Households and small gift shops want a countertop baker for small ring donuts: batter goes in, the lid shuts, and a few minutes later a batch comes out, much as with a waffle maker. The donuts must release easily, be baked on both faces and be even in thickness, although the batter swells. Children may be near.

The user needs a heat control, a sign that power is on and a sign that the baker is ready. The lid must stay up unaided while both hands fill it. People will overfill it, wipe it with a damp cloth and pick it up by its handle. Spilled batter must not reach live parts. The top should stay presentable on a kitchen counter.

This is a low-priced appliance, so cost matters greatly, though not ahead of safety.

| Target | Value |
|---|---|
| Yearly volume | 100,000 |
| Batch | 7 ring donuts, 45 to 55 mm across |
| Step between a donut's two halves | 1 mm at most |
| Supply | 110 V, earthed NEMA 5-15 outlet, 12 A at most |
| Cold to ready | 5 minutes at most |
| Size when shut, without cord | 300 long, 240 wide, 135 mm high at most |
| Mass | 2 kg at most |
| Access to hot metal, lid down, throughout baking | none for a 12 mm test finger |
| Handle and control in long use | 60 °C at most |
| Lid | stays open; baker stands unaided |
| Lifting | whole weight hung from the handle |
| Pull on the cord | 150 N, none of it reaching the connections |
| Heat control stuck on | heating ends by itself |

## Design

**What the brief asks of the structure**

Three cases govern the layout: hot plates inside a shell that people touch, a raised lid that tries to tip a light base, and batter above mains wiring. Lifting by the handle adds a fourth. With the lid at its stop, about 1 kg of base hangs 100 mm from the hinge axis, and the stop acts at least 17.6 mm from that axis. This gives 10 N × 100 / 17.6 = 57 N at the stop and about 30 N on each of two hinge pins.

**Seven rings in a circle**

I take 50 mm donuts at 54 mm pitch, which leaves 4 mm of land between cavities. Staggered rows of four and three would need 3 × 54 + 50 = 212 mm. With the 30 mm that rim and shell take on each side, that is 272 mm, over the width limit. Turned lengthwise, the handle, hinge and heel bring it to about 349 mm, over the length limit. Six cavities round a seventh fit a 158 mm circle, and the shell comes to 218 mm across.

Each cavity is a half ring 9 mm deep round a 12 mm post. The posts of the two plates meet and form the hole.

**Heat from both sides, one control**

One heated plate would have to bake an 18 mm donut through from a single face. I heat both, at 500 W each: 1,000 W / 110 V = 9.1 A. Using the full 12 A would save some warming time but need a heavier cord than 18 AWG.

The plates are die-cast A380 aluminium with a PTFE coating and walls near 2.5 mm. The heavier is estimated at 375 g, and its heater weighs 45 g. Warming them by 180 K takes 0.42 kg × 0.95 kJ/kgK × 180 K / 500 W = 144 s before losses.

A 6.5 mm tubular heater is staked into a cast channel on each back. Its 320 degree loop has a radius of 54 mm and passes behind the six outer cavities, with its gap in front.

Two thermostats would need two settings to agree. One adjustable bimetal unit on the upper plate switches both heaters in parallel, and a cast web ties its post to the heater channel. The lower plate simply follows, so both halves need like power and mass. A 240 °C thermal fuse on the lower plate lies in the live line, in case the contacts weld.

A red neon across the fused supply shows power. A green one across the thermostat's contacts lights when they open.

**A lid that rises with the batter**

On a fixed axis, 2.5 mm of lift at the middle cavity would be 1.4 mm at the rear cavities and 3.6 mm at the front ones. I let the pins ride in upright slots in the lower plate's forks, so the lid can rise about 2.5 mm at the hinge too. Two tapered pegs at the front, 7 mm tall, line the plates up as they close and hold them in line as the lid rises.

The pins are 4.9 mm stainless steel: 30 N / 18.9 mm² = 1.6 MPa in shear.

Opening ends at 96 degrees, where the lid's rear projection lies on the slope of the hinge block. The lid is then past upright and stays there. A wider angle would carry its weight further toward the rear feet and make tipping easier.

**Shells that bear the plates' heat**

The shells screw directly to the plates, and I estimate nearly 200 °C at their bosses. PBT melts only some 25 K above that. Pressed steel would survive but would need earthing and a separate insulating handle. Heat-resistant phenolic gives wall, handle and insulation in one 3 mm moulding.

Galvanised sheets, 0.4 mm thick, stand between heaters and shells. Slots in the floor ventilate the base. A 0.5 mm brushed stainless insert forms the presentable top, and it is earthed.

**Keeping fingers and batter out**

The shells' flanges reach a radius of 109 mm and the lower plate's lip 105.8 mm. A round-tipped 12 mm finger enters the 7 mm slot between the flanges by 1.1 mm, which leaves 2.1 mm to the metal. Once the lid has risen level by 2.5 mm, the slot is 9.5 mm, the finger enters by 2.3 mm and 0.9 mm is left. An apron carries this edge on under the handle. At the rear, a guard wall and the lid's hood enclose the hinge. The slot over the guard is 8.5 mm, and 11 mm at full rise. A guard 2 mm lower would leave 13 mm there and let the finger in. The taller guard needs the hinge, hood and stop 2 mm further back from the lid's wall in front of the hinge, or this wall would strike it before the stop.

A moat 3 mm deep in each plate catches the first overflow. Beyond it, the lower plate's lip laps 1.2 mm down over a kerb on the shell, so spills drip outside. The lid isn't yet proof against spills or a damp cloth: the 1.2 mm gap round the upper plate and the 12 mm hole under the knob lead to live parts, and need a seal and a raised collar.

**Wires across a moving hinge**

Fused live, switched live, neutral and earth cross in one silicone-coated glass sleeve. It leaves the lid 11 mm to one side of the middle and enters the base 11 mm to the other, with a slack loop along the hinge. Opening mainly twists this loop. A straight run across the hinge would bend sharply at every opening.

**Making it at 100,000 a year**

- Shells: compression moulding. Openings lie along the pull, except the lid's lead hole, which a side pin forms.
- Plates: pressure die casting with draft, then drilling, tapping and coating. Slides form the fork slots.
- Insert, shields and fuse clip: stamping, with one sheet thickness in each.
- Knob, lenses, lamp holder, wiring cover and cord clamp: injection moulding, with hidden gates.
- Pins: cold heading. Feet: compression-moulded silicone.

Heaters, thermostat, fuse, lamps, cord with plug, sleeve, grommets, terminals and screws are bought.

**Order of assembly**

1. Stake the heaters into the plates. Fit the fuse, thermostat, earth lugs and shields.
2. Fit insert, lenses, lamp holder, lamps and lead sleeve to the upper shell. Wire it, screw it to its plate and press on the knob.
3. Bring the plates together and push the hinge pins outward from the middle.
4. Raise the lower shell into place; its ribs trap the pin heads. Screw it on.
5. Tie the sleeve, join the leads through the bottom hatch, clamp the cord and close the wiring cover.

**Check against the brief**

| Target | Verdict |
|---|---|
| Volume | the chosen processes suit it; not costed |
| Batch | met: seven of 50 mm. Release and even thickness are to be tested with batter |
| Step between halves | met when shut: 0.15 mm at the pegs and about 0.3 mm at the rear cavities. Not shown at full rise: 0.15 + 2.5 × 1.9 / 7 = 0.83 mm at the pegs, and 1 mm if the front rises 3.1 mm; casting tolerances and tilt must be worked out. Pegs only 3.6 mm tall, between the same end diameters, would allow about 1.5 mm. Whether the tall ones catch as the lid shuts is to be tested |
| Supply | met: 9.1 A |
| Cold to ready | 144 s before losses; to be tested |
| Size | met: 295 × 218 × 119 mm |
| Mass | met: 1.75 kg |
| Finger access | met for a round-tipped finger, with the lid shut or risen level: 0.9 mm is left at the plates, and the rear slot is 11 mm at most. Missed for a standard test finger, even with the lid shut: its wedge-like tip, rounded to 2 mm radius one way and 4 mm the other, passes the 7 mm slot and reaches the metal 3.2 mm inside. The flanges must reach further out, and the rear slot be worked out for this tip. How level the lid rises and the steel insert's temperature are to be tested |
| Handle and control temperature | to be tested |
| Lid open | met when left alone |
| Lifting | low stress in pins and handle (17 N × 50 mm on its 3 mm roof alone gives 6 MPa, of some 50 MPa); hot screw bosses and the lid's stop to be tested |
| Cord pull | to be tested |
| Stuck control | fuse fitted; to be tested. Missed for the coating, which may overheat before the fuse opens |

The open baker is easy to tip, so a long heel carries the rear feet well behind the hinge. I estimate the centre of mass 79 mm ahead of these feet's edge, so 17 N × 79 mm / 300 mm = 4.5 N on the raised handle overturns it. With the feet 30 mm further forward, about 50 mm would be left and 2.8 N would do it. The heel takes up nearly all the length that the brief allows. A child can still pull harder. The instructions must warn to keep children away from the open baker, but the hazard stays open: it takes a heavier base or a longer heel, and the buyer has yet to say whether the limits may grow.

Other trade-offs remain:
- There is no thermal break at the shell bosses, so general-purpose phenolic won't do.
- The cord carries 9.1 A of its 10 A rating.
- The green lamp also glows with the dial at zero, a false sign of readiness. The thermostat still needs a second contact that cuts the lamp there.
- The lid's screws enter from the baking side, flush and outside the moat.
- If the contacts weld, the cavities may pass the coating's 260 °C before the fuse opens. Its rating or seat must change so that it opens first, yet lasts at 200 °C; tests must settle which.

The model that follows still lacks this change to the fuse, the thermostat's second contact, the wider flanges and the lid's seal and collar. I won't release it without them, or while the tipping hazard is open.

design.py (build123d, millimetres) builds the pieces and their assembly, and ends with product, the parts list, where each made piece names the folder of its shop programs. Its other words: bodies: what moves as one, the first standing still; joins: how the copies of a body hold; joints: a tree, each at 0 in the pose drawn; holds_by: the pair that keeps a setting, or hand, or load; flexible: thin and springy; stops: copies that meet at the end of a range; cables: drawn only; order: each copy with the way it comes from, and how far; show: about six seconds of the product at work; set: formed after fitting; slings: cloth or cord fast to two bodies; in_place: wound, tied or threaded where it sits; yearly: how many are made in a year; spec: the ratings, loads, sizes and flows of such a product; turn: leaves its place by turning. Part 1 of 2:

FILE: design.py
"""Round electric baker for seven donuts, 110 V 1000 W. The handle points to -x, the hinge to +x."""
from math import cos, radians, sin, tan

from build123d import *


# Shells. Their heights count from the split, where the two baking faces meet.
SPLIT, WALL, DRAFT = 55, 3, 2
GAP, LOWER_GAP, FLANGE_R, FLANGE_T, FLANGE_RISE = 2, 5, 109, 2.5, 5.5
DRUM_R, SHOULDER_R, SHOULDER_Z, BEVEL_H = 104, 95.5, 40.5, 11
CROWN_Z, DOME_R = 49, 800
HANDLE_X, HANDLE_W, HANDLE_Z, HANDLE_T, GUSSET_X = -142, 96.5, 25.5, 7, -100
CONSOLE_Z, CONSOLE_W, NOSE_X, NOSE_R, FLANK_X, FLANK_R, REAR_X = 50.5, 93, 6.5, 100, 76, 115, 122.5
HOOD_X, HOOD_Z = 115.5, 21.5  # the hood's rear face, and its rear wall's lower edge
BLOCK_W, DECK_Z, DECK_X, SLOPE_X, HEEL_Z, HEEL_X = 99, -10.6, 115, 117.5, -32, 153  # the long heel keeps the open baker from tipping
HINGE_X, HINGE_Z, LID_OPEN = 102, 7, 96  # well forward and high, so that the open lid's weight stays over the feet
SPLASH_X, SPLASH_T = 90.2, 2.5  # the wall between the lid's wiring and the hinge
GUARD_X, GUARD_W, GUARD_Z = 114.3, 87.6, 13  # the wall on the deck that keeps fingers off the hot hinge
HANDLE_RIBS, RIB_PITCH = 3, 22
APRON_T = 2.2  # the wall under the handle that carries the flange's edge on, over the hot plate's lip

# Underside
FLOOR_Z = -50
VENTS, VENT_R, COVER_VENTS, COVER_VENT_X, COVER_VENT_PITCH = 13, 52, 5, 99.5, 7
COVER_X, HATCH_X, COVER_LIP = 46, 60, 1.8  # front edges of the wiring cover and of the opening over it
COVER_GATE_W, GATE_RELIEF = 6, 0.6  # the cover's gate, and the pocket in the shell that takes its vestige
COVER_SCREWS = [(x, side * y) for x, y in ((53, 30), (146.5, 22)) for side in (1, -1)]
FRONT_FEET, REAR_FEET, FOOT_HOLE = [(-66, 58), (-66, -58)], [(145, 40), (145, -40)], 6

# Cord, clamp and the guard of the leads across the hinge
CORD_D, CORD_X, CORD_Z = 6.2, 90, -42.5
CLAMP_Y, CLAMP_PITCH, CLAMP_H, CLAMP_T, BITE = -36, 15, 10.4, 2.5, 0.6
SLEEVE_D, SLEEVE_X, SLEEVE_Z, SLEEVE_BEND, SLEEVE_START, SLEEVE_END = 7.5, 101.5, 11, 8.5, 83, -22
SLEEVE_Y, SLACK_X, SLACK_Z = 11, 105, 5  # the sleeve leaves the lid at +y and enters the base at -y; between them it lies slack along the hinge
GROMMET_HOLE, GROMMET_D, GROMMET_BARB, GROMMET_LIP, TIE_HEAD = 11, 15, 12.6, 2, 4.7
LID_GROMMET_X, LACING_D = 90, 1.5  # the lid's grommet bears on the splash wall from inside, and a cord is tied behind it

# Lid insert
INSERT_R, INSERT_T, INSERT_LIP, INSERT_GAP = 86, 0.5, 1.8, 1.2
TAB_ANGLES, TAB_W, TAB_ARC, TAB_L = (45, 75, 135, 225, 285, 315), 5.1, 3.1, 4
EARTH_TAB_ANGLE, EARTH_TAB_W, EARTH_TAB_L = 270, 4.8, 8  # stays straight, square to the trimming cam: a 4.8 x 0.5 push-on tab to IEC 61210
DETENT_D, DETENT_Z, TAB_LEAD, RECEPTACLE_L, BARREL_L, BARREL_Z = 1.4, 3.2, 0.8, 6.2, 7, 3  # that tab's detent hole and lead-in, from its tip, and its receptacle

# Dial and lamps
KNOB_X, KNOB_Z, KNOB_D, KNOB_H = 39.5, CONSOLE_Z - 0.4, 41, 4.5
BAR_W, BAR_H, BAR_NOSE, BAR_TAIL, RAMP_Y = 8.5, 13.5, 6.5, 9.5, -9
WELL_DEPTH = 2.6  # leaves 2.2 under the knob for tolerances and the travel of the shaft's thread
SCALE_R, SCALE_WIDTHS, DIAL_TURN = 26, (1.1, 1.8, 2.8), 270
LENS_R, LENS_W, LENS_ARC, LENS_T, LENS_H = 82.5, 9.4, 11, 1.5, WALL + 0.8
SHAFT_D, SHAFT_FLAT, SHAFT_Z, SHAFT_GRIP, KNOB_CLIP_T = 6, 4.6, 53, 8, 0.3  # 6 mm flatted thermostat shaft and its spring clip
LAMPS, LAMP_TAIL = [(82, 10), (82, -10)], 11
HOLDER_SCREWS, HOLDER_Z, HOLDER_T = [(79, 28), (79, -28)], 39.5, 2

# Plates, with the baking face on z = 0 and the back toward +z
PLATE_R, UPPER_FLAT, LOWER_FLAT, PLATE_T, RIM_H = 100, 89, 86, 2.5, 7
LIP, SKIRT_T, SKIRT_H, KERB, KERB_PLAY = 5.8, 1.8, 4.3, 3.2, 0.6  # the lower plate's lip laps over a kerb on the shell, so that spills run outside
UPPER_GATE, LOWER_GATE = (-PLATE_R - 0.3, 36, 1.8), (0.5 - PLATE_R - LIP, 20, 3)  # x, width and depth; the lower lies within the lip's circle
MOAT_R, MOAT_FLAT, MOAT_DEPTH = 85, 79.5, 3
PEG_R, PEG_ANGLE, PEG_D, PEG_TIP, PEG_H, PEG_PLAY = 94, 155, 7, 3.2, 7, 0.15  # two tapered pegs line the cavities up
DONUT_D, POST_D, DONUT_DEPTH, DONUT_PITCH = 50, 12, 9, 54
HEATER_X, HEATER_R, HEATER_D, HEATER_Z, HEATER_GAP = -6, 54, 6.5, 15, 20  # the loop's gap is in front, and the loop is set toward it
BOSS_R, BOSS_ANGLES, BOSS_H, SPIGOT_D, SPIGOT_H, SINK_D = 93.5, (60, 120, 240, 300), 23, 6.6, 0.3, 8.4  # outside the moat, far from the heater
SENSOR, SENSOR_H = (59, 0), 20  # the thermostat's post, tied to the heater's channel
CLIP_POST, EARTH, STUD_H = (74, 0), (72.5, -16), 15  # the posts of the fuse clip and the earth lug
TAP_DRILL, TAP_DEPTH, DRILL_DEPTH = 3.3, 10, 11.5  # for M4

# Hinge
LUG_Y, LUG_W, FORK_W, KNUCKLE_R, PIN_HOLE = 32, 6.5, 4, 5, 5
SLOT_W, FLOAT, SLOT_PLAY = 5.2, 2.5, 0.3  # the pins ride in upright slots: the lid lies flat on the plate, and rises with the dough
FORK_Y = (LUG_W + FORK_W) / 2 + 0.3
PIN_Y, PIN_D, PIN_L, PIN_HEAD_D, PIN_HEAD_H = LUG_Y - FORK_Y - FORK_W / 2 - 0.1, PIN_HOLE - 0.1, 16, 8, 1.5

# What the plates carry
SHIELD_R, SHIELD_T, SHIELD_HOLE, SHIELD_FLAT, SHIELD_EAR = 76, 0.4, SPIGOT_D + 0.3, 49, 11.6
SHIELD_NOTCHES = [(22, SHIELD_R, 27), (-SHIELD_R, -58, 40)]  # from x, to x, width: for the thermostat and the heater's ends
CLIP_T, CLIP_W, CLIP_R, CLIP_H, CLIP_FOOT, CLIP_SPAN, CLIP_LIP, CLIP_HOLE = 0.3, 9, 1.8, 5.5, 6, 7, 3.5, 4.5
FUSE_X, FUSE_D, FUSE_L = -10, 6, 40
STACK_H, FRAME_W, KEY_X, TERMINAL_Y, BLADE_Z, DIAL_X = 17, 14, 36, 16, (5, 10), KNOB_X - SENSOR[0]
BEAD_L, HEATER_PIN_L, EARTH_LUG_T, EARTH_LUG_L, WASHER_T, PLUG_L = 4, 6, 0.8, 14, 0.5, 46

UP = (Align.CENTER, Align.CENTER, Align.MIN)
DOWN = (Align.CENTER, Align.CENTER, Align.MAX)
SLOPE = tan(radians(DRAFT))


def polar(r, angle):
    return r * cos(radians(angle)), r * sin(radians(angle))


BOSSES = [polar(BOSS_R, angle) for angle in BOSS_ANGLES]
LOOP = Pos(HEATER_X) * Rot(Z=180)  # where a heater and its channel lie on the plate


def dome_z(r, drop=0):
    return CROWN_Z - DOME_R + ((DOME_R - drop) ** 2 - r**2) ** 0.5


EARTH_TAB = Rot(Z=EARTH_TAB_ANGLE) * Pos(INSERT_R - INSERT_T / 2, 0, dome_z(INSERT_R, INSERT_T + WALL) - EARTH_TAB_L)  # the tip of the insert's earth tab


def dome(drop):
    """The sphere of the lid's crown, smaller by drop."""
    return Pos(Z=CROWN_Z - DOME_R) * Rot(Y=90) * Solid.make_sphere(DOME_R - drop)


def console_plan(z=CONSOLE_Z, grow=0):
    """The console's outline at height z: a bowed nose and two curved flanks that run on into the hinge hood."""
    grow += (CONSOLE_Z - z) * SLOPE
    w, r = CONSOLE_W / 2 + grow, FLANK_R + grow
    with BuildSketch() as plan:
        with Locations((NOSE_X + NOSE_R, 0)):
            Circle(NOSE_R + grow)
        for side in (1, -1):
            with Locations((FLANK_X, side * (w - r))):
                Circle(r, mode=Mode.INTERSECT)
        split(bisect_by=Plane.YZ.offset(FLANK_X), keep=Keep.BOTTOM)
        with Locations((FLANK_X, 0)):
            Rectangle(REAR_X + grow - FLANK_X, 2 * w, align=(Align.MIN, Align.CENTER))
        fillet(plan.vertices().group_by(Axis.X)[0], 11 + grow)
        fillet(plan.vertices().group_by(Axis.X)[-1], 7.5)
    return plan.sketch


def console(inset=0):
    with BuildPart() as part:
        with BuildSketch(Plane.XY.offset(GAP)):
            add(console_plan(GAP, -inset))
        extrude(amount=CONSOLE_Z - inset - GAP, taper=DRAFT)
    return part.part


def insert_plan(grow=0):
    with BuildSketch() as plan:
        Circle(INSERT_R + grow)
        add(console_plan(grow=INSERT_GAP - grow), mode=Mode.SUBTRACT)
        fillet(plan.vertices().group_by(Axis.X)[-1], 4 + grow)
    return plan.sketch


def lens_plan(width):
    with BuildSketch() as plan:
        with BuildLine(mode=Mode.PRIVATE):
            arc = CenterArc((0, 0), LENS_R, -LENS_ARC, 2 * LENS_ARC)
        SlotArc(arc, width)
    return plan.sketch


def plate_plan(flat, inset=0):
    """Round, with a flat toward the hinge."""
    with BuildSketch() as plan:
        Circle(PLATE_R - inset)
        split(bisect_by=Plane.YZ.offset(flat - inset), keep=Keep.BOTTOM)
    return plan.sketch


def wall_plane(x, z, lean):
    """A face across the baker through x and z, which leans back by so many degrees."""
    return Plane((x, 0, z)).rotated((0, 90 + lean, 0))


def drum(height, inset=0, domed=False, gap=GAP):
    """The round body of a shell from the split upward: flange, wall and bevel. With inset, the room inside it."""
    foot, knee = (DRUM_R - inset, gap + FLANGE_RISE), (DRUM_R - inset - (height - BEVEL_H) * SLOPE, height - BEVEL_H - 0.3 * inset)
    shoulder = (SHOULDER_R - 0.6 * inset, height - (0.85 if domed else 1) * inset)
    flange = [(foot[0] + FLANGE_RISE * SLOPE, gap)] if inset else [(FLANGE_R, gap), (FLANGE_R - 0.1, gap + FLANGE_T)]
    seat, crown = [(r, dome_z(r, INSERT_T + inset) if domed else shoulder[1]) for r in (INSERT_R + 1, 0)]
    with BuildPart() as part:
        with BuildSketch(Plane.XZ) as profile:
            with BuildLine():
                Polyline(crown, (0, gap), *flange, foot, knee, shoulder, seat if domed else crown)
                if domed:
                    TangentArc(crown, seat, tangent=(1, 0))
            make_face()
            fillet([v for v in profile.vertices() if v.X > seat[0] + 1 and v.Y > gap + 1 + inset * 4], 1.2)
        revolve()
    return part.part


def lid_drum(inset=0):
    return drum(SHOULDER_Z, inset, domed=True)


def stop_z(x):
    """The underside of the lid's rear projection. With the lid open it lies flat on the slope of the hinge block."""
    swing = Pos(HINGE_X, 0, HINGE_Z) * Rot(Y=-LID_OPEN) * Pos(-HINGE_X, 0, -HINGE_Z)
    a, b = [(swing * Pos(*end)).position for end in ((DECK_X, 0, DECK_Z), (SLOPE_X, 0, HEEL_Z))]
    return a.Z + (x - a.X) * (b.Z - a.Z) / (b.X - a.X)


def under_lid():
    """What lies below the upper shell's lower edge, which rises under the handle and behind the hinge."""
    handle_z, root = HANDLE_Z - HANDLE_T, HOOD_X + (HOOD_Z - 6) * SLOPE
    with BuildPart() as part:
        with BuildSketch(Plane.XZ) as side:
            Polygon((-200, -40), (200, -40), (200, stop_z(200)), (root, stop_z(root)), (HOOD_X - 4 * SLOPE, GAP),
                    (GUSSET_X, GAP), (GUSSET_X - 7, handle_z), (-200, handle_z), align=None)
            fillet([v for v in side.vertices() if v.Y < GAP + 1 and HINGE_X < v.X < REAR_X or v.Y > GAP + 1 and HANDLE_X < v.X < 0], 4)
        extrude(amount=200, both=True)
    return part.part


def make_upper_shell():
    roof = CONSOLE_Z - WALL
    with BuildPart() as handle:
        with BuildSketch(Plane.XY.offset(GAP)):
            with Locations((HANDLE_X, 0)):
                outline = RectangleRounded(-HANDLE_X / 2, HANDLE_W, 8, align=(Align.MIN, Align.CENTER))
        extrude(amount=HANDLE_Z - GAP, taper=DRAFT)
        fillet(handle.edges().group_by(Axis.Z)[-1], 1.5)
    with BuildPart() as hood:
        add(console())
        chamfer(hood.edges().group_by(Axis.Z)[-1], 2.2)
    with BuildPart() as pockets:  # the handle, hood and rear projection are cored from below
        with BuildSketch(Plane.XY.offset(GAP)):
            offset(outline, -WALL)
        extrude(amount=HANDLE_Z - WALL - GAP, taper=1)
        with Locations((HANDLE_X, 0, HANDLE_Z - WALL)), GridLocations(1, RIB_PITCH, 1, HANDLE_RIBS):
            Box(-HANDLE_X, 2, 3, align=DOWN, mode=Mode.SUBTRACT)
        Cone(DRUM_R - 0.5, DRUM_R, CONSOLE_Z, align=UP, mode=Mode.SUBTRACT)
        for rear, top in ((HOOD_X - 2.5, roof), (HOOD_X + 4, HOOD_Z)):  # the hood's cheeks straddle the guard
            with BuildSketch(Plane.XY.offset(GAP)), Locations((SPLASH_X + SPLASH_T, 0)):
                RectangleRounded(rear - SPLASH_X - SPLASH_T, CONSOLE_W - 2.6, 2, align=(Align.MIN, Align.CENTER))
            extrude(amount=top - GAP, taper=DRAFT)
        with BuildSketch(Plane.XY.offset(HOOD_Z - 1)), Locations((REAR_X - 4.2, 0)):
            RectangleRounded(4.6, CONSOLE_W - 8, 1.5)
        extrude(amount=roof - HOOD_Z + 1, taper=1)
    with BuildPart() as apron:  # drafted like the handle's pocket, which it hangs in
        with BuildSketch(Plane.XZ), Locations((-FLANGE_R, GAP)):
            high = HANDLE_Z - WALL / 2 - GAP
            Polygon((0, 0), (APRON_T, 0), (APRON_T + high * SLOPE / 2, high), (-high * SLOPE / 2, high), align=None)
        revolve()
        Box(FLANGE_R + WALL, HANDLE_W - WALL, HANDLE_Z, align=(Align.MAX, Align.CENTER, Align.MIN), mode=Mode.INTERSECT)
    with BuildPart() as room:
        add([console(WALL), lid_drum(WALL)])
        split(bisect_by=wall_plane(SPLASH_X, GAP, -1), keep=Keep.BOTTOM)
    with BuildPart() as bosses:  # for the plate's screws
        with Locations(*[(x, y, BOSS_H) for x, y in BOSSES]):
            Cone(4.8, 5.3, 20, align=UP)
            Cone(1.55, 1.4, 11, align=UP, mode=Mode.SUBTRACT)
        add(lid_drum(WALL / 2), mode=Mode.INTERSECT)
    with BuildPart() as groove:  # takes the insert's lip
        with BuildSketch():
            add(insert_plan(0.25))
            add(insert_plan(-3 * INSERT_T), mode=Mode.SUBTRACT)
        extrude(amount=CONSOLE_Z)
        add(dome(INSERT_LIP), mode=Mode.SUBTRACT)
    with BuildPart() as shell:
        add([handle.part, hood.part])
        add(under_lid(), mode=Mode.SUBTRACT)
        add(lid_drum())
        add([room.part, pockets.part, groove.part], mode=Mode.SUBTRACT)
        with BuildSketch(Plane.YZ.offset(SPLASH_X - 2)):  # in the splash wall, a hole takes the leads' grommet and two notches clear the hinges
            with Locations((SLEEVE_Y, SLEEVE_Z)):
                Circle(GROMMET_HOLE / 2)
            with GridLocations(2 * LUG_Y, 1, 2, 1):
                Trapezoid(2 * FORK_Y + FORK_W + 2.6, HINGE_Z + KNUCKLE_R + 1, 87, align=(Align.CENTER, Align.MIN))
        extrude(amount=SPLASH_T + 4, mode=Mode.SUBTRACT)
        for angle in (*TAB_ANGLES, EARTH_TAB_ANGLE):
            with Locations(Rot(Z=angle) * Pos(INSERT_R - 0.5, 0, dome_z(INSERT_R, 2))):
                Box(1.3, TAB_W + 0.5, 6, mode=Mode.SUBTRACT)
        add([bosses.part, apron.part])
        # Bosses for the lamp holder's screws
        with Locations(*[(x, y, HOLDER_Z) for x, y in HOLDER_SCREWS]):
            Cone(3.4, 3.7, roof - HOLDER_Z + 1, align=UP)
            Cone(1.25, 1.15, 8.5, align=UP, mode=Mode.SUBTRACT)
        # The knob's well and the window of the lenses
        with Locations((KNOB_X, 0, roof)):
            Cone(KNOB_D / 2 + 2, KNOB_D / 2 + 3, WELL_DEPTH - 0.5, align=DOWN)
        with Locations((KNOB_X, 0, CONSOLE_Z)):
            CounterBoreHole(6, KNOB_D / 2 + 0.8, WELL_DEPTH, WELL_DEPTH + WALL)
        with BuildSketch(Plane.XY.offset(roof)):
            add(lens_plan(LENS_W + 0.4))
        extrude(amount=WALL, mode=Mode.SUBTRACT)
        chamfer(shell.edges(Select.LAST).group_by(Axis.Z)[-1], 0.6)
        # The scale: an engraved arc that widens clockwise from off to hottest
        with BuildSketch(Plane.XY.offset(CONSOLE_Z)):
            with BuildLine(Location((KNOB_X, 0))):
                marks = [-90 - DIAL_TURN * k / 2 for k in range(3)]
                outer = ThreePointArc(*[polar(SCALE_R, a) for a in marks])
                inner = ThreePointArc(*[polar(SCALE_R - wide, a) for a, wide in zip(marks, SCALE_WIDTHS)])
                Line(outer @ 0, inner @ 0)
                Line(outer @ 1, inner @ 1)
            make_face()
        extrude(amount=-0.4, mode=Mode.SUBTRACT)
    return shell.part


def bowl(inset=0):
    return Rot(X=180) * drum(-FLOOR_Z, inset, gap=GAP if inset else LOWER_GAP)


def bowl_room():
    """Its flat leaves a wall that shuts the wiring off from the deck."""
    return bowl(WALL).split(wall_plane(LOWER_FLAT + 1.2, -GAP, DRAFT), Keep.BOTTOM)


def block_plan(front_x, inset=0):
    with BuildSketch() as plan:
        with Locations((front_x, 0)):
            RectangleRounded(HEEL_X - inset - front_x, BLOCK_W - 2 * inset, 7 - inset, align=(Align.MIN, Align.CENTER))
    return plan.sketch


def block_side(inset=0):
    """The hinge block seen from the side: deck, slope and heel."""
    top, heel, x = DECK_Z - inset, HEEL_Z - inset, DECK_X - inset
    with BuildPart() as part:
        with BuildSketch(Plane.XZ):
            Polygon((0, top), (x, top), (SLOPE_X - inset, heel), (200, heel), (200, -100), (0, -100), align=None)
        extrude(amount=200, both=True)
    return part.part


def hinge_gap():
    """The flange is left out across the hinge block."""
    with BuildPart() as part:
        with BuildSketch(Plane.YZ.offset(HATCH_X)):
            with Locations((0, DECK_Z)):
                Trapezoid(BLOCK_W + 2.4, 20, 88.5, align=(Align.CENTER, Align.MAX), rotation=180)
            fillet(vertices().group_by(Axis.Y)[0], 2)
        extrude(amount=100)
        split(bisect_by=wall_plane(LOWER_FLAT + KERB + 0.3, -LOWER_GAP, -DRAFT))
    return part.part

def make_lower_shell():
    floor, seat = FLOOR_Z + WALL, -BOSS_H
    with BuildPart() as block:
        with BuildSketch(Plane.XY.offset(FLOOR_Z)):
            add(block_plan(HATCH_X - 10))
        extrude(amount=-FLOOR_Z, taper=-1)
        add(block_side(), mode=Mode.INTERSECT)
    with BuildPart() as bay:  # the wiring bay, open below
        with BuildSketch(Plane.XY.offset(floor)):
            add(block_plan(HATCH_X, WALL))
        extrude(amount=-floor, taper=0.6)
        add(block_side(WALL), mode=Mode.INTERSECT)
    with BuildPart() as guard:  # a wall with two ends, and two ribs that trap the hinge pins
        with BuildSketch(Plane.XY.offset(DECK_Z)), Locations((GUARD_X, 0)):
            Rectangle(WALL, GUARD_W, align=(Align.MAX, Align.CENTER))
            for y in ((GUARD_W - WALL) / 2, PIN_Y - PIN_HEAD_H - 0.4 - WALL / 2):
                with GridLocations(1, 2 * y, 1, 2):
                    Rectangle(GUARD_X - HINGE_X + 4, WALL, align=(Align.MAX, Align.CENTER))
        extrude(amount=GUARD_Z - DECK_Z, taper=1)
        chamfer(guard.edges().group_by(Axis.Z)[-1], 0.6)
    with BuildPart() as wells:  # for the plate's screws
        with BuildSketch(Plane.XY.offset(FLOOR_Z)):
            for angle in BOSS_ANGLES:
                SlotCenterPoint(polar(BOSS_R + 5, angle), polar(BOSS_R, angle), 16)
        extrude(amount=seat - FLOOR_Z, taper=2.5)
        add(bowl(WALL / 2), mode=Mode.INTERSECT)
    with BuildPart() as shell:
        add([bowl(), block.part])
        extrude(Pos(Z=-LOWER_GAP) * plate_plan(LOWER_FLAT, -KERB), LOWER_GAP - PLATE_T - KERB_PLAY, taper=DRAFT)
        add([bowl_room(), hinge_gap()], mode=Mode.SUBTRACT)
        add([guard.part, wells.part])
        # Seat of the wiring cover, its screw bosses and the notch for the cord
        with BuildSketch(Plane.XY.offset(floor - 1)):
            with Locations((COVER_X - WALL, 0)):
                RectangleRounded(CORD_X - COVER_X, BLOCK_W - 0.2, 4, align=(Align.MIN, Align.CENTER))
        extrude(amount=WALL + 1, taper=DRAFT)
        add(bay.part, mode=Mode.SUBTRACT)
        with BuildSketch(Plane.XY.offset(FLOOR_Z)):
            add(block_plan(COVER_X, COVER_LIP))
            with Locations((COVER_X, 0)):  # the pocket for the vestige of the cover's gate
                RectangleRounded(2 * GATE_RELIEF, COVER_GATE_W + 4, 0.5)
        extrude(amount=WALL, taper=1, mode=Mode.SUBTRACT)
        with Locations(*[(x, y, floor) for x, y in COVER_SCREWS[:2]]):
            Cone(3.9, 3.4, 13, align=UP)
        with Locations(*[(x, y, floor) for x, y in COVER_SCREWS[2:]]):
            Cone(4, 4.3, HEEL_Z - floor - 1, align=UP)
        with Locations(*[(x, y, floor) for x, y in COVER_SCREWS]):
            Cone(1.25, 1.15, 11, align=UP, mode=Mode.SUBTRACT)
        with BuildSketch(Plane.XZ.offset(BLOCK_W / 2)):
            with Locations((CORD_X, FLOOR_Z)):
                Trapezoid(CORD_D + 1.6, CORD_Z - FLOOR_Z + CORD_D / 2 + 0.3, 87, align=(Align.CENTER, Align.MIN))
            fillet(vertices().group_by(Axis.Y)[-1], 3)
        extrude(amount=4.5, both=True, mode=Mode.SUBTRACT)
        # The grommet of the leads sits in a raised collar
        with Locations((SLEEVE_X, -SLEEVE_Y, DECK_Z)):
            Cone(GROMMET_D / 2 + 2.8, GROMMET_D / 2 + 2.5, GROMMET_LIP, align=UP)
        with Locations((SLEEVE_X, -SLEEVE_Y, DECK_Z - WALL)):
            Cone(GROMMET_BARB / 2 + 0.5, GROMMET_BARB / 2 + 0.3, GROMMET_LIP, align=UP, mode=Mode.SUBTRACT)
            Cylinder(GROMMET_HOLE / 2, GROMMET_LIP + WALL, align=UP, mode=Mode.SUBTRACT)
        # The wells' bores, vents and holes for the front feet
        with Locations(*[(x, y, FLOOR_Z) for x, y in BOSSES]):
            Cone(5.6, 4.5, seat - FLOOR_Z - WALL, align=UP, mode=Mode.SUBTRACT)
            Cylinder(2.25, seat - FLOOR_Z, align=UP, mode=Mode.SUBTRACT)
        with BuildSketch(Plane.XY.offset(FLOOR_Z)):
            with PolarLocations(VENT_R, VENTS, 90, 180, endpoint=True):
                SlotOverall(22, 3)
            with Locations(*FRONT_FEET):
                Circle(FOOT_HOLE / 2)
        extrude(amount=WALL, mode=Mode.SUBTRACT)
    return shell.part


def make_wiring_cover():  # the outer face is z = 0
    cord_z = CORD_Z - FLOOR_Z
    with BuildPart() as cover:
        with BuildSketch():
            add(block_plan(COVER_X + 0.3, COVER_LIP + 0.3))
            with Locations(*COVER_SCREWS):
                Circle(1.7, mode=Mode.SUBTRACT)
            with Locations(*REAR_FEET):
                Circle(FOOT_HOLE / 2, mode=Mode.SUBTRACT)
            with Locations((COVER_VENT_X, 0)), GridLocations(1, COVER_VENT_PITCH, 1, COVER_VENTS):
                SlotOverall(16, 2.5, mode=Mode.SUBTRACT)
        extrude(amount=WALL)
        with Locations((CORD_X, CLAMP_Y, WALL)):  # the cord lies on a saddle between two bosses
            Box(CLAMP_PITCH, 2.5, cord_z - WALL - CORD_D / 2 + BITE, align=UP)
            with GridLocations(CLAMP_PITCH, 1, 2, 1):
                Cone(3.8, 3.5, CLAMP_H - WALL, align=UP)
                with Locations((0, 0, CLAMP_H - WALL)):
                    Cone(1.15, 1.25, CLAMP_H - 1.5, align=DOWN, mode=Mode.SUBTRACT)
    return cover.part


def make_cord_clamp():
    with BuildPart() as clamp:
        with BuildSketch():
            SlotCenterToCenter(CLAMP_PITCH, 8)
            with GridLocations(CLAMP_PITCH, 1, 2, 1):
                Circle(1.7, mode=Mode.SUBTRACT)
        extrude(amount=CLAMP_T)
        with GridLocations(1, 5, 1, 2):  # two teeth bite the sheath on either side of the saddle
            Box(CORD_D + 0.6, 1.4, BITE, align=DOWN)
    return clamp.part


def make_foot():  # the shoulder is z = 0
    high, r = SPLIT + FLOOR_Z, FOOT_HOLE / 2
    with BuildPart() as foot:
        with BuildSketch(Plane.XZ) as section:
            Polygon((0, -high), (6, -high), (7, 0), (r, 0), (r, WALL), (r + 0.7, WALL), (r + 0.7, WALL + 0.6), (r - 0.7, WALL + 3), (0, WALL + 3), align=None)
            fillet(section.vertices().group_by(Axis.Y)[0].sort_by(Axis.X)[-1], 1)
        revolve()
    return foot.part


def insert_skin(inset):
    """The solid under the insert's outer face, or with inset under its inner face."""
    with BuildPart() as part:
        extrude(insert_plan(-inset), CONSOLE_Z)
        add(dome(inset), mode=Mode.INTERSECT)
        fillet(part.faces().sort_by(Axis.Z)[-1].edges(), 3 * INSERT_T - inset)
    return part.part


def make_insert(bent=True):
    roof, inner = dome_z(INSERT_R - 1.2, INSERT_T + WALL), INSERT_R - INSERT_T
    end = roof + INSERT_T if bent else roof - TAB_L - 0.15
    with BuildPart() as trim:  # leaves a lip all round, and the tabs that pass through the shell
        add(dome(INSERT_LIP))
        Cylinder(INSERT_R + 2, dome_z(INSERT_R, INSERT_LIP) + 0.1, align=UP)
        for angle in TAB_ANGLES:  # trimmed along x and y
            side = TAB_W * max(map(abs, polar(1, angle)))
            with Locations((*polar(INSERT_R - INSERT_T / 2, angle), end)):
                Box(side, side, 15, align=UP, mode=Mode.SUBTRACT)
        with BuildSketch(Plane(EARTH_TAB * Plane.YZ.location)):  # the earth tab; the coined bevel on its tip's faces is left out
            Rectangle(EARTH_TAB_W, 15, align=(Align.CENTER, Align.MIN))
            chamfer(vertices().group_by(Axis.Y)[0], TAB_LEAD)
            with Locations((0, DETENT_Z)):
                Circle(DETENT_D / 2, mode=Mode.SUBTRACT)
        extrude(amount=2, both=True, mode=Mode.SUBTRACT)
    with BuildPart() as hook:  # six tabs are bent in under the roof
        with BuildSketch(Plane.XZ):
            with Locations((inner - INSERT_T, roof + INSERT_T)):
                Circle(2 * INSERT_T)
                Circle(INSERT_T, mode=Mode.SUBTRACT)
                Rectangle(1, 1, align=(Align.MIN, Align.MAX), mode=Mode.INTERSECT)
            with Locations((inner - INSERT_T, roof)):
                Rectangle(TAB_L - INSERT_T, INSERT_T, align=Align.MAX)
        revolve(revolution_arc=TAB_ARC)
    with BuildPart() as insert:
        add(insert_skin(0))
        add([insert_skin(INSERT_T), trim.part], mode=Mode.SUBTRACT)
        if bent:
            add([Rot(Z=angle - TAB_ARC / 2) * hook.part for angle in TAB_ANGLES])
    return insert.part


def shaft_section(tight=0):
    with BuildSketch() as section:
        Circle((SHAFT_D - tight) / 2)
        split(bisect_by=Plane.XZ.offset(SHAFT_D / 2 - SHAFT_FLAT + tight / 2))
    return section.sketch


def make_knob():  # the skirt's edge is z = 0; the pointer is at -y
    r, wall, seat = KNOB_D / 2, 1.6, SHAFT_Z - KNOB_Z
    nose, crest = Vector(0, -r, BAR_NOSE), Vector(0, RAMP_Y, BAR_H)
    with BuildPart() as arch:  # the grip from the side: a ramp up from the pointer, then an arc
        with BuildSketch(Plane.YZ):
            with BuildLine():
                Polyline((r, BAR_TAIL), (r, 0), (-r, 0), (-r, BAR_NOSE), (RAMP_Y, BAR_H))
                TangentArc((RAMP_Y, BAR_H), (r, BAR_TAIL), tangent=(1, 0))
            make_face()
        extrude(amount=BAR_W, both=True)
    with BuildPart() as hollows:
        with BuildSketch(Plane.XY.offset(KNOB_H - wall)), GridLocations(1, r + 3, 1, 2):
            RectangleRounded(BAR_W - 2.6 * wall, 12.8, 1)
        extrude(amount=BAR_H - KNOB_H, taper=4)
        add(Pos(Z=-1.15 * wall) * arch.part, mode=Mode.INTERSECT)
    with BuildPart() as knob:
        with BuildSketch(Plane.XZ):
            Trapezoid(BAR_W, BAR_H + 1, 85, align=(Align.CENTER, Align.MIN))
        extrude(amount=r, both=True)
        Cone(r - 0.2, r - 1, BAR_H + 1, align=UP, mode=Mode.INTERSECT)
        add(arch.part, mode=Mode.INTERSECT)
        fillet([e for e in knob.edges() if e.bounding_box().min.Z > KNOB_H], 0.8)
        with BuildPart() as disc:
            Cone(r, r - 0.2, KNOB_H, align=UP)
            fillet(disc.edges().group_by(Axis.Z)[-1], 1.2)
        # Cored from below, with a hub for the spring clip that grips the flatted shaft
        Cone(r - wall, r - wall - 0.2, KNOB_H - wall, align=UP, mode=Mode.SUBTRACT)
        with Locations((0, 0, KNOB_H - wall)):
            Cone(4.8, 5.1, 9, align=DOWN)
        add(hollows.part, mode=Mode.SUBTRACT)
        with BuildSketch(Plane.XY.offset(seat)):
            add(shaft_section(0.05 - 2 * KNOB_CLIP_T))
        extrude(amount=-SHAFT_GRIP, mode=Mode.SUBTRACT)
        with Locations((0, 0, seat - SHAFT_GRIP)):
            Cone(3.8, 3.4, 1, align=DOWN, mode=Mode.SUBTRACT)
        with Locations((0, 0, seat)):
            Cone(1.7, 1.4, BAR_H - 1.2 * wall - seat, align=UP, mode=Mode.SUBTRACT)
        # The pointer: a raised frame round a slot, on the ramp
        with BuildSketch(Plane((nose + crest) / 2, x_dir=(1, 0, 0), z_dir=Vector(1, 0, 0).cross(crest - nose))), Locations((0, 0.5)):
            RectangleRounded(4.8, 10.8, 0.5)
            SlotOverall(8.4, 2.2, rotation=90, mode=Mode.SUBTRACT)
        extrude(amount=0.4, dir=(0, 0, 1))
    return knob.part


def lens(side):  # z = 0 bears on the console's underside
    with BuildPart() as hollow:
        with BuildSketch(Plane.XY.offset(-LENS_T)):
            add(lens_plan(LENS_W - 2 * LENS_T))
            split(bisect_by=Plane.ZX.offset(LENS_T))
        extrude(amount=LENS_H, taper=1)
    with BuildPart() as part:
        extrude(lens_plan(LENS_W), LENS_H, taper=1)
        fillet(part.edges().group_by(Axis.Z)[-1], 1)
        extrude(lens_plan(LENS_W + 3.4), -LENS_T)  # flange
        split(bisect_by=Plane.ZX.rotated((-1, 0, 0)).offset(0.1))
        add(hollow.part, mode=Mode.SUBTRACT)
    return part.part if side > 0 else part.part.mirror(Plane.XZ)


def make_red_lens():
    return lens(1)


def make_green_lens():
    return lens(-1)


def make_lamp_holder():  # z = 0 bears on the shell's bosses
    cup = CONSOLE_Z - WALL - LENS_T - HOLDER_Z
    with BuildPart() as holder:
        with BuildSketch():
            with Locations((LENS_R - 2, 0)):
                RectangleRounded(18, 68, 5)
            with Locations(*HOLDER_SCREWS):
                Circle(1.7, mode=Mode.SUBTRACT)
            with Locations(*LAMPS):
                Circle(3, mode=Mode.SUBTRACT)
        extrude(amount=-HOLDER_T)
        with Locations(*LAMPS):  # each cup traps its lens's flange and keeps the other lamp's light out
            Cone(6.4, 6.2, cup, align=UP)
            Cone(4.6, 4.8, cup, align=UP, mode=Mode.SUBTRACT)
    return holder.part


def lug(upper):
    """A hinge lug or one cheek of a fork, on y = 0, drafted both ways from the baking face. A cheek stands on the face's side."""
    rear, top = HINGE_X + KNUCKLE_R, HINGE_Z + KNUCKLE_R + (0 if upper else FLOAT)
    skirt = LOWER_FLAT + LIP - SKIRT_T
    arm = [(UPPER_FLAT - 1.7, RIM_H - 0.5), (UPPER_FLAT - 2, 0)] if upper else [(skirt + 0.3, 0), (skirt + 0.5, -SKIRT_H), (rear + 0.2, -SKIRT_H)]
    with BuildPart() as part:
        with BuildSketch(Plane.XZ) as side:
            Polygon((rear + 0.4, 0), (rear, top), (HINGE_X - KNUCKLE_R, top), *arm, align=None)
            fillet(side.vertices().group_by(Axis.Y)[-1], KNUCKLE_R - 0.5)
        extrude(amount=LUG_W, both=True)
        with BuildSketch(Plane.YZ):
            Trapezoid(LUG_W if upper else FORK_W, top + 1, 88.5, align=(Align.CENTER, Align.MIN))
            mirror(about=Plane.XZ)
        extrude(amount=200, mode=Mode.INTERSECT)
    return part.part if upper else Rot(X=180) * part.part


def fork_slot(side, reach=10):
    """The slot through both cheeks of a fork, as a side core leaves it."""
    inner = Plane((HINGE_X, side * PIN_Y, -HINGE_Z - (FLOAT - SLOT_PLAY) / 2), x_dir=(0, 0, 1), z_dir=(0, side, 0))
    with BuildPart() as part:
        with BuildSketch(inner):
            SlotCenterToCenter(FLOAT + SLOT_PLAY, SLOT_W)
        extrude(amount=PIN_L + reach, taper=-1)
    return part.part


def lips(closed):
    """The two lips of the heater's channel: upright as cast, or staked over the tube."""
    r, thick, wrap = HEATER_D / 2, 1.5, 42
    high = radians(wrap) * (r + thick / 2)
    with BuildPart() as part:
        with BuildSketch(Plane.XZ.shift_origin((HEATER_R, 0, HEATER_Z))):
            if closed:
                Circle(r + thick)
                Circle(r, mode=Mode.SUBTRACT)
                Polygon((0, 0), polar(10, wrap), polar(10, 180 - wrap), align=None, mode=Mode.SUBTRACT)
                Rectangle(16, 8, align=(Align.CENTER, Align.MAX), mode=Mode.SUBTRACT)
            else:
                Polygon((r, 0), (r + thick + 0.15, 0), (r + thick, high), (r + 0.15, high), align=None)
                mirror(about=Plane.YZ)
        revolve(revolution_arc=360 - 2 * (HEATER_GAP + 4))
    return LOOP * Rot(Z=HEATER_GAP + 4) * part.part


def ring_back(major, minor, z):
    """The wall behind a ring-shaped hollow, blended into the plate's back."""
    with BuildPart() as part:
        with BuildSketch(Plane.XZ) as section:
            with Locations((major, z)):
                Circle(minor + PLATE_T)
            with Locations((major, PLATE_T - 0.05)):
                Rectangle(2 * (minor + PLATE_T + 1.2), 1, align=(Align.CENTER, Align.MAX))
            split(bisect_by=Plane.ZX.offset(PLATE_T - 0.5))
            fillet([v for v in section.vertices().group_by(Axis.Y)[1] if abs(v.X - major) < minor + PLATE_T], 1)
        revolve()
    return part.part


def moat(r):
    """A round section along the moat, which takes the overflow."""
    with BuildSketch() as plan:
        Circle(MOAT_R)
        split(bisect_by=Plane.YZ.offset(MOAT_FLAT), keep=Keep.BOTTOM)
        fillet(plan.vertices().group_by(Axis.X)[-1], 30)
    with BuildPart() as part:
        with BuildSketch(Plane.XZ), Locations((MOAT_FLAT, 0)):
            Circle(r)
        sweep(path=plan.wire())
    return part.part


def plate_casting(upper, staked=True):
    """A baking plate before drilling. The upper has one lug a side, the lower a fork and a lip all round."""
    minor, flat = (DONUT_D - POST_D) / 4, UPPER_FLAT if upper else LOWER_FLAT
    major, ring_z, span = POST_D / 2 + minor, DONUT_DEPTH - minor, 360 - 2 * HEATER_GAP
    donuts = [(0, 0)] + [polar(DONUT_PITCH, 30 + 60 * k) for k in range(6)]
    pegs = [polar(PEG_R, side * PEG_ANGLE) for side in (1, -1)]
    gate_x, gate_w, gate_t = UPPER_GATE if upper else LOWER_GATE
    web_x = HEATER_X + HEATER_R + HEATER_D / 2 + 0.5
    with BuildPart() as channel:  # two walls with a half-round seat
        with BuildSketch(Plane.XZ):
            with Locations((HEATER_R, 0)):
                Trapezoid(HEATER_D + 4.4, HEATER_Z, 88, align=(Align.CENTER, Align.MIN))
            with Locations((HEATER_R, HEATER_Z)):
                Circle(HEATER_D / 2, mode=Mode.SUBTRACT)
                Trapezoid(4, HEATER_Z, 87.5, align=(Align.CENTER, Align.MIN), rotation=180, mode=Mode.SUBTRACT)
        revolve(revolution_arc=span)
    with BuildPart() as dish:  # leaves a stiff rim
        extrude(Pos(Z=PLATE_T) * plate_plan(flat, PLATE_T + 0.2), RIM_H, taper=-3)
        fillet(dish.edges().group_by(Axis.Z)[0], 0.8)
    with BuildPart() as plate:
        if not upper:
            extrude(plate_plan(flat, -LIP), SKIRT_H, taper=DRAFT)
            extrude(Pos(Z=PLATE_T) * plate_plan(flat, SKIRT_T - LIP), SKIRT_H, taper=-5, mode=Mode.SUBTRACT)
            split(bisect_by=wall_plane(gate_x, 0, 0.5))  # the gate is trimmed off this flat
        extrude(plate_plan(flat), RIM_H, taper=1.5)
        add(dish.part, mode=Mode.SUBTRACT)
        with Locations(*donuts):
            add(ring_back(major, minor, ring_z))
        add(moat(MOAT_DEPTH + PLATE_T).split(Plane.XY.offset(1)))
        add([LOOP * Rot(Z=HEATER_GAP) * channel.part, lips(staked)])
        for x, y, high in tapped_holes(upper)[:2]:
            with Locations((x, y)):
                Cone(4.8, 4.2, high, align=UP)
        with BuildSketch(), Locations((web_x, 0)):  # this web leads the channel's heat to the thermostat's post, or to the fuse's seat
            Rectangle((SENSOR[0] - 3 if upper else CLIP_POST[0] - 3) - web_x, 6 if upper else 3, align=(Align.MIN, Align.CENTER))
        extrude(amount=HEATER_Z - 1, taper=1.5)
        with Locations(*BOSSES):
            Cone(5.8 if upper else 5.1, 4.5, BOSS_H - SHIELD_T, align=UP)  # the shell clamps the shield on this shoulder
            Cylinder(SPIGOT_D / 2, BOSS_H - SHIELD_T + SPIGOT_H, align=UP)
            if upper:
                Cone(2.5, 2, BOSS_H, align=UP, mode=Mode.SUBTRACT)
                Cone(SINK_D / 2, 0, SINK_D / 2, align=UP, mode=Mode.SUBTRACT)
        with Locations(*tapped_holes(upper)):  # cored, then drilled
            Cone(1.2, 1.55, 9.5, align=DOWN, mode=Mode.SUBTRACT)
        with Locations(*[(0, side * LUG_Y + y) for side in (1, -1) for y in ([0] if upper else [FORK_Y, -FORK_Y])]):
            add(lug(upper))
        if upper:
            with Locations((KEY_X, 0)), GridLocations(1, FRAME_W + 4.4, 1, 2):  # two posts keep the thermostat from turning
                Cone(2.6, 1.95, SENSOR_H + 2, align=UP)
            with Locations((gate_x, 0)):  # the gate is trimmed off this pad
                Box(4, gate_w, gate_t, align=(Align.MIN, Align.CENTER, Align.MIN))
            with Locations((UPPER_FLAT, SLEEVE_Y, SLEEVE_Z)):  # the rim dips clear of the leads' grommet
                Cylinder(GROMMET_D / 2 + 0.8, 3 * PLATE_T, rotation=(0, 90, 0), mode=Mode.SUBTRACT)
            with Locations(*pegs):
                Cone(PEG_D / 2 + 2.2, PEG_TIP / 2 + 2, PEG_H + PLATE_T + 0.3, align=UP)
                Cone(PEG_D / 2 + PEG_PLAY, (PEG_TIP + PEG_PLAY) / 2, PEG_H + 0.3, align=UP, mode=Mode.SUBTRACT)
        else:
            with BuildSketch(), Locations((CLIP_POST[0] + FUSE_X, 0)):  # the fuse's seat
                SlotOverall(16, 4, rotation=90)
            extrude(amount=STUD_H, taper=1.5)
            with Locations(*pegs):
                Cone(PEG_TIP / 2, PEG_D / 2, PEG_H, align=DOWN)
            add([fork_slot(side) for side in (1, -1)], mode=Mode.SUBTRACT)
        with Locations(*donuts), Locations((0, 0, ring_z)):
            Torus(major, minor, mode=Mode.SUBTRACT)
        add(moat(MOAT_DEPTH), mode=Mode.SUBTRACT)
    return plate.part


def tapped_holes(upper):
    bosses = [(x, y, BOSS_H - SHIELD_T + SPIGOT_H) for x, y in BOSSES]
    return [(*SENSOR, SENSOR_H), (*EARTH, STUD_H)] if upper else [(*CLIP_POST, STUD_H), (*EARTH, STUD_H), *bosses]


def plate(upper, staked=True):
    with BuildPart() as part:
        add(plate_casting(upper, staked))
        with Locations(*tapped_holes(upper)):
            Hole(2, TAP_DEPTH)
            Hole(TAP_DRILL / 2, DRILL_DEPTH)
        if upper:
            with Locations((HINGE_X, 0, HINGE_Z)):
                Cylinder(PIN_HOLE / 2, BLOCK_W, rotation=(90, 0, 0), mode=Mode.SUBTRACT)
    return part.part


def make_upper_plate():
    return plate(True)


def make_lower_plate():
    return plate(False)


def make_hinge_pin():  # the head bears on z = 0
    with BuildPart() as pin:
        Cylinder(PIN_D / 2, PIN_L, align=DOWN)
        Cylinder(PIN_HEAD_D / 2, PIN_HEAD_H, align=UP)
        chamfer(pin.edges().group_by(Axis.Z)[0], 0.5)
        fillet(pin.edges().group_by(Axis.Z)[-1], 0.5)
    return pin.part

def make_heat_shield():
    with BuildPart() as shield:
        with BuildSketch() as plan:
            Circle(SHIELD_R)
            split(bisect_by=Plane.YZ.offset(SHIELD_FLAT), keep=Keep.BOTTOM)
            for start, end, wide in SHIELD_NOTCHES:
                with Locations((start, 0)):
                    Rectangle(end - start, wide, align=(Align.MIN, Align.CENTER), mode=Mode.SUBTRACT)
            for angle in BOSS_ANGLES[:2]:
                SlotCenterToCenter(2 * BOSS_R, SHIELD_EAR, rotation=angle)
            fillet([v for v in plan.vertices() if Vector(v).length < SHIELD_R + 1], 3)
            with Locations(*BOSSES):
                Circle(SHIELD_HOLE / 2, mode=Mode.SUBTRACT)
        extrude(amount=SHIELD_T)
    return shield.part


def make_fuse_clip():  # on its screw's axis; it squeezes the fuse's sleeve against the plate
    half = CLIP_T / 2
    near, far, top = FUSE_X + CLIP_SPAN / 2, FUSE_X - CLIP_SPAN / 2, CLIP_H + half
    with BuildPart() as clip:
        with BuildSketch(Plane.XZ):
            with BuildLine():
                FilletPolyline((CLIP_FOOT, half), (near, half), (near, top), (far, top), (far, top - CLIP_LIP), radius=CLIP_R + half)
            trace(line_width=CLIP_T)
        extrude(amount=CLIP_W / 2, both=True)
        Cylinder(CLIP_HOLE / 2, 3, mode=Mode.SUBTRACT)
    return clip.part


# Bought units

def heater_end():
    """The centre line of a cold end, which bends outward and away from the plate."""
    plane = Plane(Pos(*polar(HEATER_R, HEATER_GAP), HEATER_Z) * Rot(Z=HEATER_GAP - 90) * Rot(X=25))
    with BuildLine(plane) as line:
        bend = CenterArc((0, 14), 14, -90, 90 - HEATER_GAP)
        PolarLine(bend @ 1, 4, 90 - HEATER_GAP)
    return line.wire()


def make_heater_tube():
    path = heater_end()
    with BuildPart() as end:
        with BuildSketch(Plane(path @ 0, z_dir=path % 0)):
            Circle(HEATER_D / 2)
        sweep(path=path)
    with BuildPart() as tube:
        with BuildSketch(Plane.XZ.rotated((0, 0, HEATER_GAP))), Locations((HEATER_R, HEATER_Z)):
            Circle(HEATER_D / 2)
        revolve(revolution_arc=360 - 2 * HEATER_GAP)
        add([end.part, end.part.mirror(Plane.XZ)])
    return tube.part


def heater_tip(d, start, length):
    path = heater_end()
    with BuildPart() as part:
        with BuildSketch(Plane(path @ 1, z_dir=path % 1).offset(start)):
            Circle(d / 2)
        extrude(amount=length)
        mirror(about=Plane.XZ)
    return part.part


def make_heater_beads():
    return heater_tip(5.5, 0, BEAD_L)


def make_heater_pins():
    return heater_tip(2.5, BEAD_L, HEATER_PIN_L)


def make_thermostat_frame():  # bimetal foot, hollow rivet and the bracket with the shaft's bush and stop
    with BuildPart() as frame:
        for z, thick, reach in ((0, 0.8, 12), (STACK_H - 1.2, 1.2, 9)):
            with BuildSketch(Plane.XY.offset(z)):
                with Locations(((7 + DIAL_X - reach) / 2, 0)):
                    RectangleRounded(7 - DIAL_X + reach, FRAME_W, 3)
            extrude(amount=thick)
        Cylinder(3, STACK_H, align=UP)
        Cylinder(2.15, STACK_H, align=UP, mode=Mode.SUBTRACT)
        with Locations((DIAL_X, 0, STACK_H)):
            Cylinder(4.5, 4, align=UP)
            Hole(SHAFT_D / 2 + 0.03, 5)
            Cylinder(SHAFT_D / 2 + 0.03, 4, align=UP, mode=Mode.SUBTRACT)
        add(Pos(DIAL_X) * Rot(Z=-30) * sector(5.5, 8, STACK_H, 6, 60))
    return frame.part


def sector(r0, r1, z, high, angle):
    with BuildPart() as part:
        with BuildSketch(Plane.XZ), Locations((r0, z)):
            Rectangle(r1 - r0, high, align=Align.MIN)
        revolve(revolution_arc=angle)
    return part.part


def make_thermostat_blades():  # two contact blades, each with a 6.3 mm push-on tab
    with BuildPart() as blades:
        for z, side in zip(BLADE_Z, (-1, 1)):
            with BuildSketch(Plane.XY.offset(z)):
                Circle(6)
                Rectangle(8 - DIAL_X, 7, align=(Align.MAX, Align.CENTER))
                with Locations((0, side * TERMINAL_Y / 2)):
                    Rectangle(6.3, TERMINAL_Y)
                Circle(4.5, mode=Mode.SUBTRACT)
            extrude(amount=0.8)
    return blades.part


def make_thermostat_stack():
    with BuildPart() as stack:
        with BuildSketch(Plane.XY.offset(0.8)):
            Circle(6.5)
            Circle(3, mode=Mode.SUBTRACT)
        extrude(amount=STACK_H - 2)
        for z in BLADE_Z:
            add(sector(4.5, 7, z, 0.8, 360), mode=Mode.SUBTRACT)
    return stack.part


def make_thermostat_shaft():
    top = SHAFT_Z - SENSOR_H
    with BuildPart() as shaft:
        with Locations((0, 0, STACK_H - 2.3)):
            Cylinder(4.2, 1, align=UP)
            Cylinder(SHAFT_D / 2, 10, align=UP)
        with BuildSketch(Plane.XY.offset(top)):
            add(shaft_section())
        extrude(amount=STACK_H - top)
        add(Rot(Z=-30 - (300 - DIAL_TURN)) * sector(2, 8, STACK_H + 4.1, 1.5, 300 - DIAL_TURN))  # stop lug
    return shaft.part


def make_knob_clip():  # its barbs and its leaf on the shaft's flat are drawn as a plain D-shaped sleeve
    with BuildPart() as clip:
        with BuildSketch():
            add(shaft_section(-2 * KNOB_CLIP_T))
            add(shaft_section(0.05), mode=Mode.SUBTRACT)
        extrude(amount=-SHAFT_GRIP)
    return clip.part


def rod(d, length, bore=0):
    with BuildPart() as part:
        with BuildSketch():
            Circle(d / 2)
            if bore:
                Circle(bore / 2, mode=Mode.SUBTRACT)
        extrude(amount=length)
    return part.part


def make_thermal_fuse():
    with BuildPart() as fuse:
        Cylinder(2, 12)
        Cylinder(0.6, FUSE_L)
    return fuse.part


def make_fuse_sleeve():
    return Pos(Z=-FUSE_L / 2) * rod(FUSE_D, FUSE_L, 4)


def make_neon_bulb():
    with BuildPart() as bulb:
        Cylinder(2.5, 9.5, align=UP)
        fillet(bulb.edges().group_by(Axis.Z)[-1], 2.2)
    return bulb.part


def make_neon_sleeve():  # holds the series resistor
    return Pos(Z=-LAMP_TAIL) * rod(6.4, LAMP_TAIL)


def make_hinge_sleeve():  # out of the lid, along the hinge and down into the base: opening twists the loop, and the lid's rise only tilts it
    with BuildPart() as sleeve:
        with BuildLine() as path:
            FilletPolyline((SLEEVE_START, SLEEVE_Y, SLEEVE_Z), (SLACK_X, SLEEVE_Y, SLEEVE_Z),
                           (SLEEVE_X, -SLEEVE_Y, SLACK_Z), (SLEEVE_X, -SLEEVE_Y, SLEEVE_END), radius=SLEEVE_BEND)
        with BuildSketch(Plane(path.line @ 0, z_dir=path.line % 0)):
            Circle(SLEEVE_D / 2)
            Circle(SLEEVE_D / 2 - 1, mode=Mode.SUBTRACT)
        sweep()
    return sleeve.part


def make_grommet():  # drawn stretched over the sleeve; z = 0 is its lower face
    with BuildPart() as grommet:
        with Locations((0, 0, GROMMET_LIP + WALL)):
            Cylinder(GROMMET_D / 2, GROMMET_LIP, align=UP)
            fillet(grommet.edges().group_by(Axis.Z)[-1], 1.5)
            Cylinder(GROMMET_HOLE / 2, WALL, align=DOWN)
        Cone(GROMMET_HOLE / 2 - 0.3, GROMMET_BARB / 2, GROMMET_LIP, align=UP)
        Hole(SLEEVE_D / 2)
    return grommet.part


def make_cable_tie():  # drawn tight, with its tail cut off
    r = SLEEVE_D / 2 - BITE / 2
    with BuildPart() as tie:
        Cylinder(r + 1, 2.5)
        with Locations((0, r + 2.2)):
            Box(5, 3.6, TIE_HEAD)
        Hole(r)
    return tie.part


def make_lacing_cord():  # two turns, drawn tight as a plain ring without the knot
    return rod(SLEEVE_D - BITE + 2 * LACING_D, 2 * LACING_D, SLEEVE_D - BITE)


def make_earth_receptacle():  # z = 0 is the tab's tip; its rolled springs are drawn as a flat sleeve
    wall = 0.4
    with BuildPart() as part:
        with BuildSketch():
            RectangleRounded(INSERT_T + 2 * wall, EARTH_TAB_W + 2 * wall, wall)
            Rectangle(INSERT_T, EARTH_TAB_W, mode=Mode.SUBTRACT)
        extrude(amount=RECEPTACLE_L)
        with BuildSketch(Plane.YZ.offset(-INSERT_T / 2)), Locations((0, DETENT_Z)):  # the lance that locks in the tab's hole
            Circle(DETENT_D / 2 - 0.05)
        extrude(amount=wall)
        with Locations((-(INSERT_T + wall) / 2, 0)):  # the neck, and the crimp across it
            Box(wall, 4, 2, align=DOWN)
        with Locations((0, 0, -BARREL_Z)):
            Cylinder(1.5, BARREL_L, rotation=(90, 0, 0))
    return part.part


def make_earth_lug():
    with BuildPart() as part:
        with BuildSketch():
            Circle(4)
            Rectangle(8, 4, align=(Align.MIN, Align.CENTER))
            Circle(2.15, mode=Mode.SUBTRACT)
        extrude(amount=EARTH_LUG_T)
        with BuildSketch(Plane.YZ.offset(7)), Locations((0, 2.1)):
            Circle(2.1)
        extrude(amount=EARTH_LUG_L - 7)
    return part.part


def make_toothed_washer():  # drawn pressed flat, without its teeth
    return rod(8, WASHER_T, 4.3)


def screw(d, length, head_d, head_h, sunk=False):
    """z = 0 is under a pan head, or the top of a countersunk one."""
    with BuildPart() as part:
        Cylinder(d / 2, length, align=DOWN)
        if sunk:
            Cylinder(head_d / 2, head_h, align=DOWN)
            chamfer(part.edges().filter_by_position(Axis.Z, -head_h, -head_h).sort_by(SortBy.RADIUS)[-1], (head_d - d) / 2 - 0.05)
        else:
            Cylinder(head_d / 2, head_h, align=UP)
            fillet(part.edges().group_by(Axis.Z)[-1], head_h / 2)
        with Locations((0, 0, 0 if sunk else head_h)):
            for angle in (0, 90):
                Box(head_d / 2, d / 5, head_h / 2, rotation=(0, 0, angle), align=DOWN, mode=Mode.SUBTRACT)
    return part.part


def make_lid_screw():  # ISO 7050
    return screw(3.5, 32, 7.3, 2.3, sunk=True)


def make_cover_screw():
    return screw(2.9, 13, 5.5, 2.4)


def make_small_screw():
    return screw(2.9, 9.5, 5.5, 2.4)


def make_thermostat_screw():
    return screw(4, 25, 8, 3.1)


def make_base_screw():
    return screw(4, 10, 8, 3.1)


def make_stud_screw():
    return screw(4, 8, 8, 3.1)


def make_plug_body():  # the face is z = 0, the cord leaves at +z
    with BuildPart() as body:
        for z, w, h in ((0, 26, 27), (5, 26, 27), (26, 13, 11)):
            with BuildSketch(Plane.XY.offset(z)):
                RectangleRounded(w, h, 0.3 * h)
        loft(ruled=True)
        Cylinder(CORD_D / 2 + 1, PLUG_L, align=UP)
        for k in range(5):  # ribs of the bend relief
            with Locations((0, 0, 27.5 + 4 * k)):
                Cylinder(5.5 - 0.25 * k, 2.4, align=UP)
    return body.part


def make_plug_contacts():  # NEMA 5-15
    with BuildPart() as contacts:
        with Locations((0, 5.2)), GridLocations(12.7, 1, 2, 1):
            Box(1.5, 6.35, 17.5, align=DOWN)
        with Locations((0, -6.7)):
            Cylinder(2.38, 20.6, align=DOWN)
    return contacts.part


# Places
lid = Location((0, 0, SPLIT))
base = lid * Rot(X=180)  # the lower plate and what it carries
cover = Location((0, 0, SPLIT + FLOOR_Z))
thermostat = lid * Pos(*SENSOR, SENSOR_H)
fuse = base * Pos(CLIP_POST[0] + FUSE_X, 0, STUD_H + FUSE_D / 2) * Rot(X=90)
lamps = [lid * Pos(x, y, HOLDER_Z) for x, y in LAMPS]
studs = [half * Pos(*EARTH, STUD_H) * Rot(Z=-90) for half in (lid, base)]
heaters = [half * LOOP for half in (lid, base)]
lid_grommet = lid * Pos(LID_GROMMET_X, SLEEVE_Y, SLEEVE_Z) * Rot(Y=-90)
deck_hole = lid * Pos(SLEEVE_X, -SLEEVE_Y, DECK_Z - WALL)
clamp = cover * Pos(CORD_X, CLAMP_Y, CLAMP_H)
plug = Pos(140, -160, 13.5) * Rot(Y=-90) * Rot(Z=-90)
FLIP = Rot(X=180)

if __name__ == "__main__":
    shield, foot, pin, grommet = make_heat_shield(), make_foot(), make_hinge_pin(), make_grommet()
    tube, beads, pins = make_heater_tube(), make_heater_beads(), make_heater_pins()
    bulb, sleeve, earth_lug, washer = make_neon_bulb(), make_neon_sleeve(), make_earth_lug(), make_toothed_washer()
    lid_screw, base_screw, cover_screw, small_screw, stud_screw = make_lid_screw(), make_base_screw(), make_cover_screw(), make_small_screw(), make_stud_screw()
    assembly = Compound(children=[
        lid * make_lower_shell(),  # Lower shell-1
        lid * make_upper_shell(),  # Upper shell-1
        lid * make_insert(),  # Insert-1
        lid * make_upper_plate(),  # Upper plate-1
        base * make_lower_plate(),  # Lower plate-1
        *[lid * Pos(HINGE_X, side * PIN_Y, HINGE_Z) * Rot(X=90 * side) * pin for side in (1, -1)],  # Hinge pin
        *[heater * tube for heater in heaters],  # Heater tube
        *[heater * beads for heater in heaters],  # Heater beads
        *[heater * pins for heater in heaters],  # Heater pins
        *[half * Pos(Z=BOSS_H - SHIELD_T) * shield for half in (lid, base)],  # Heat shield
        thermostat * make_thermostat_frame(),  # Thermostat frame-1
        thermostat * make_thermostat_stack(),  # Thermostat stack-1
        thermostat * make_thermostat_blades(),  # Thermostat blades-1
        thermostat * Pos(DIAL_X) * make_thermostat_shaft(),  # Thermostat shaft-1
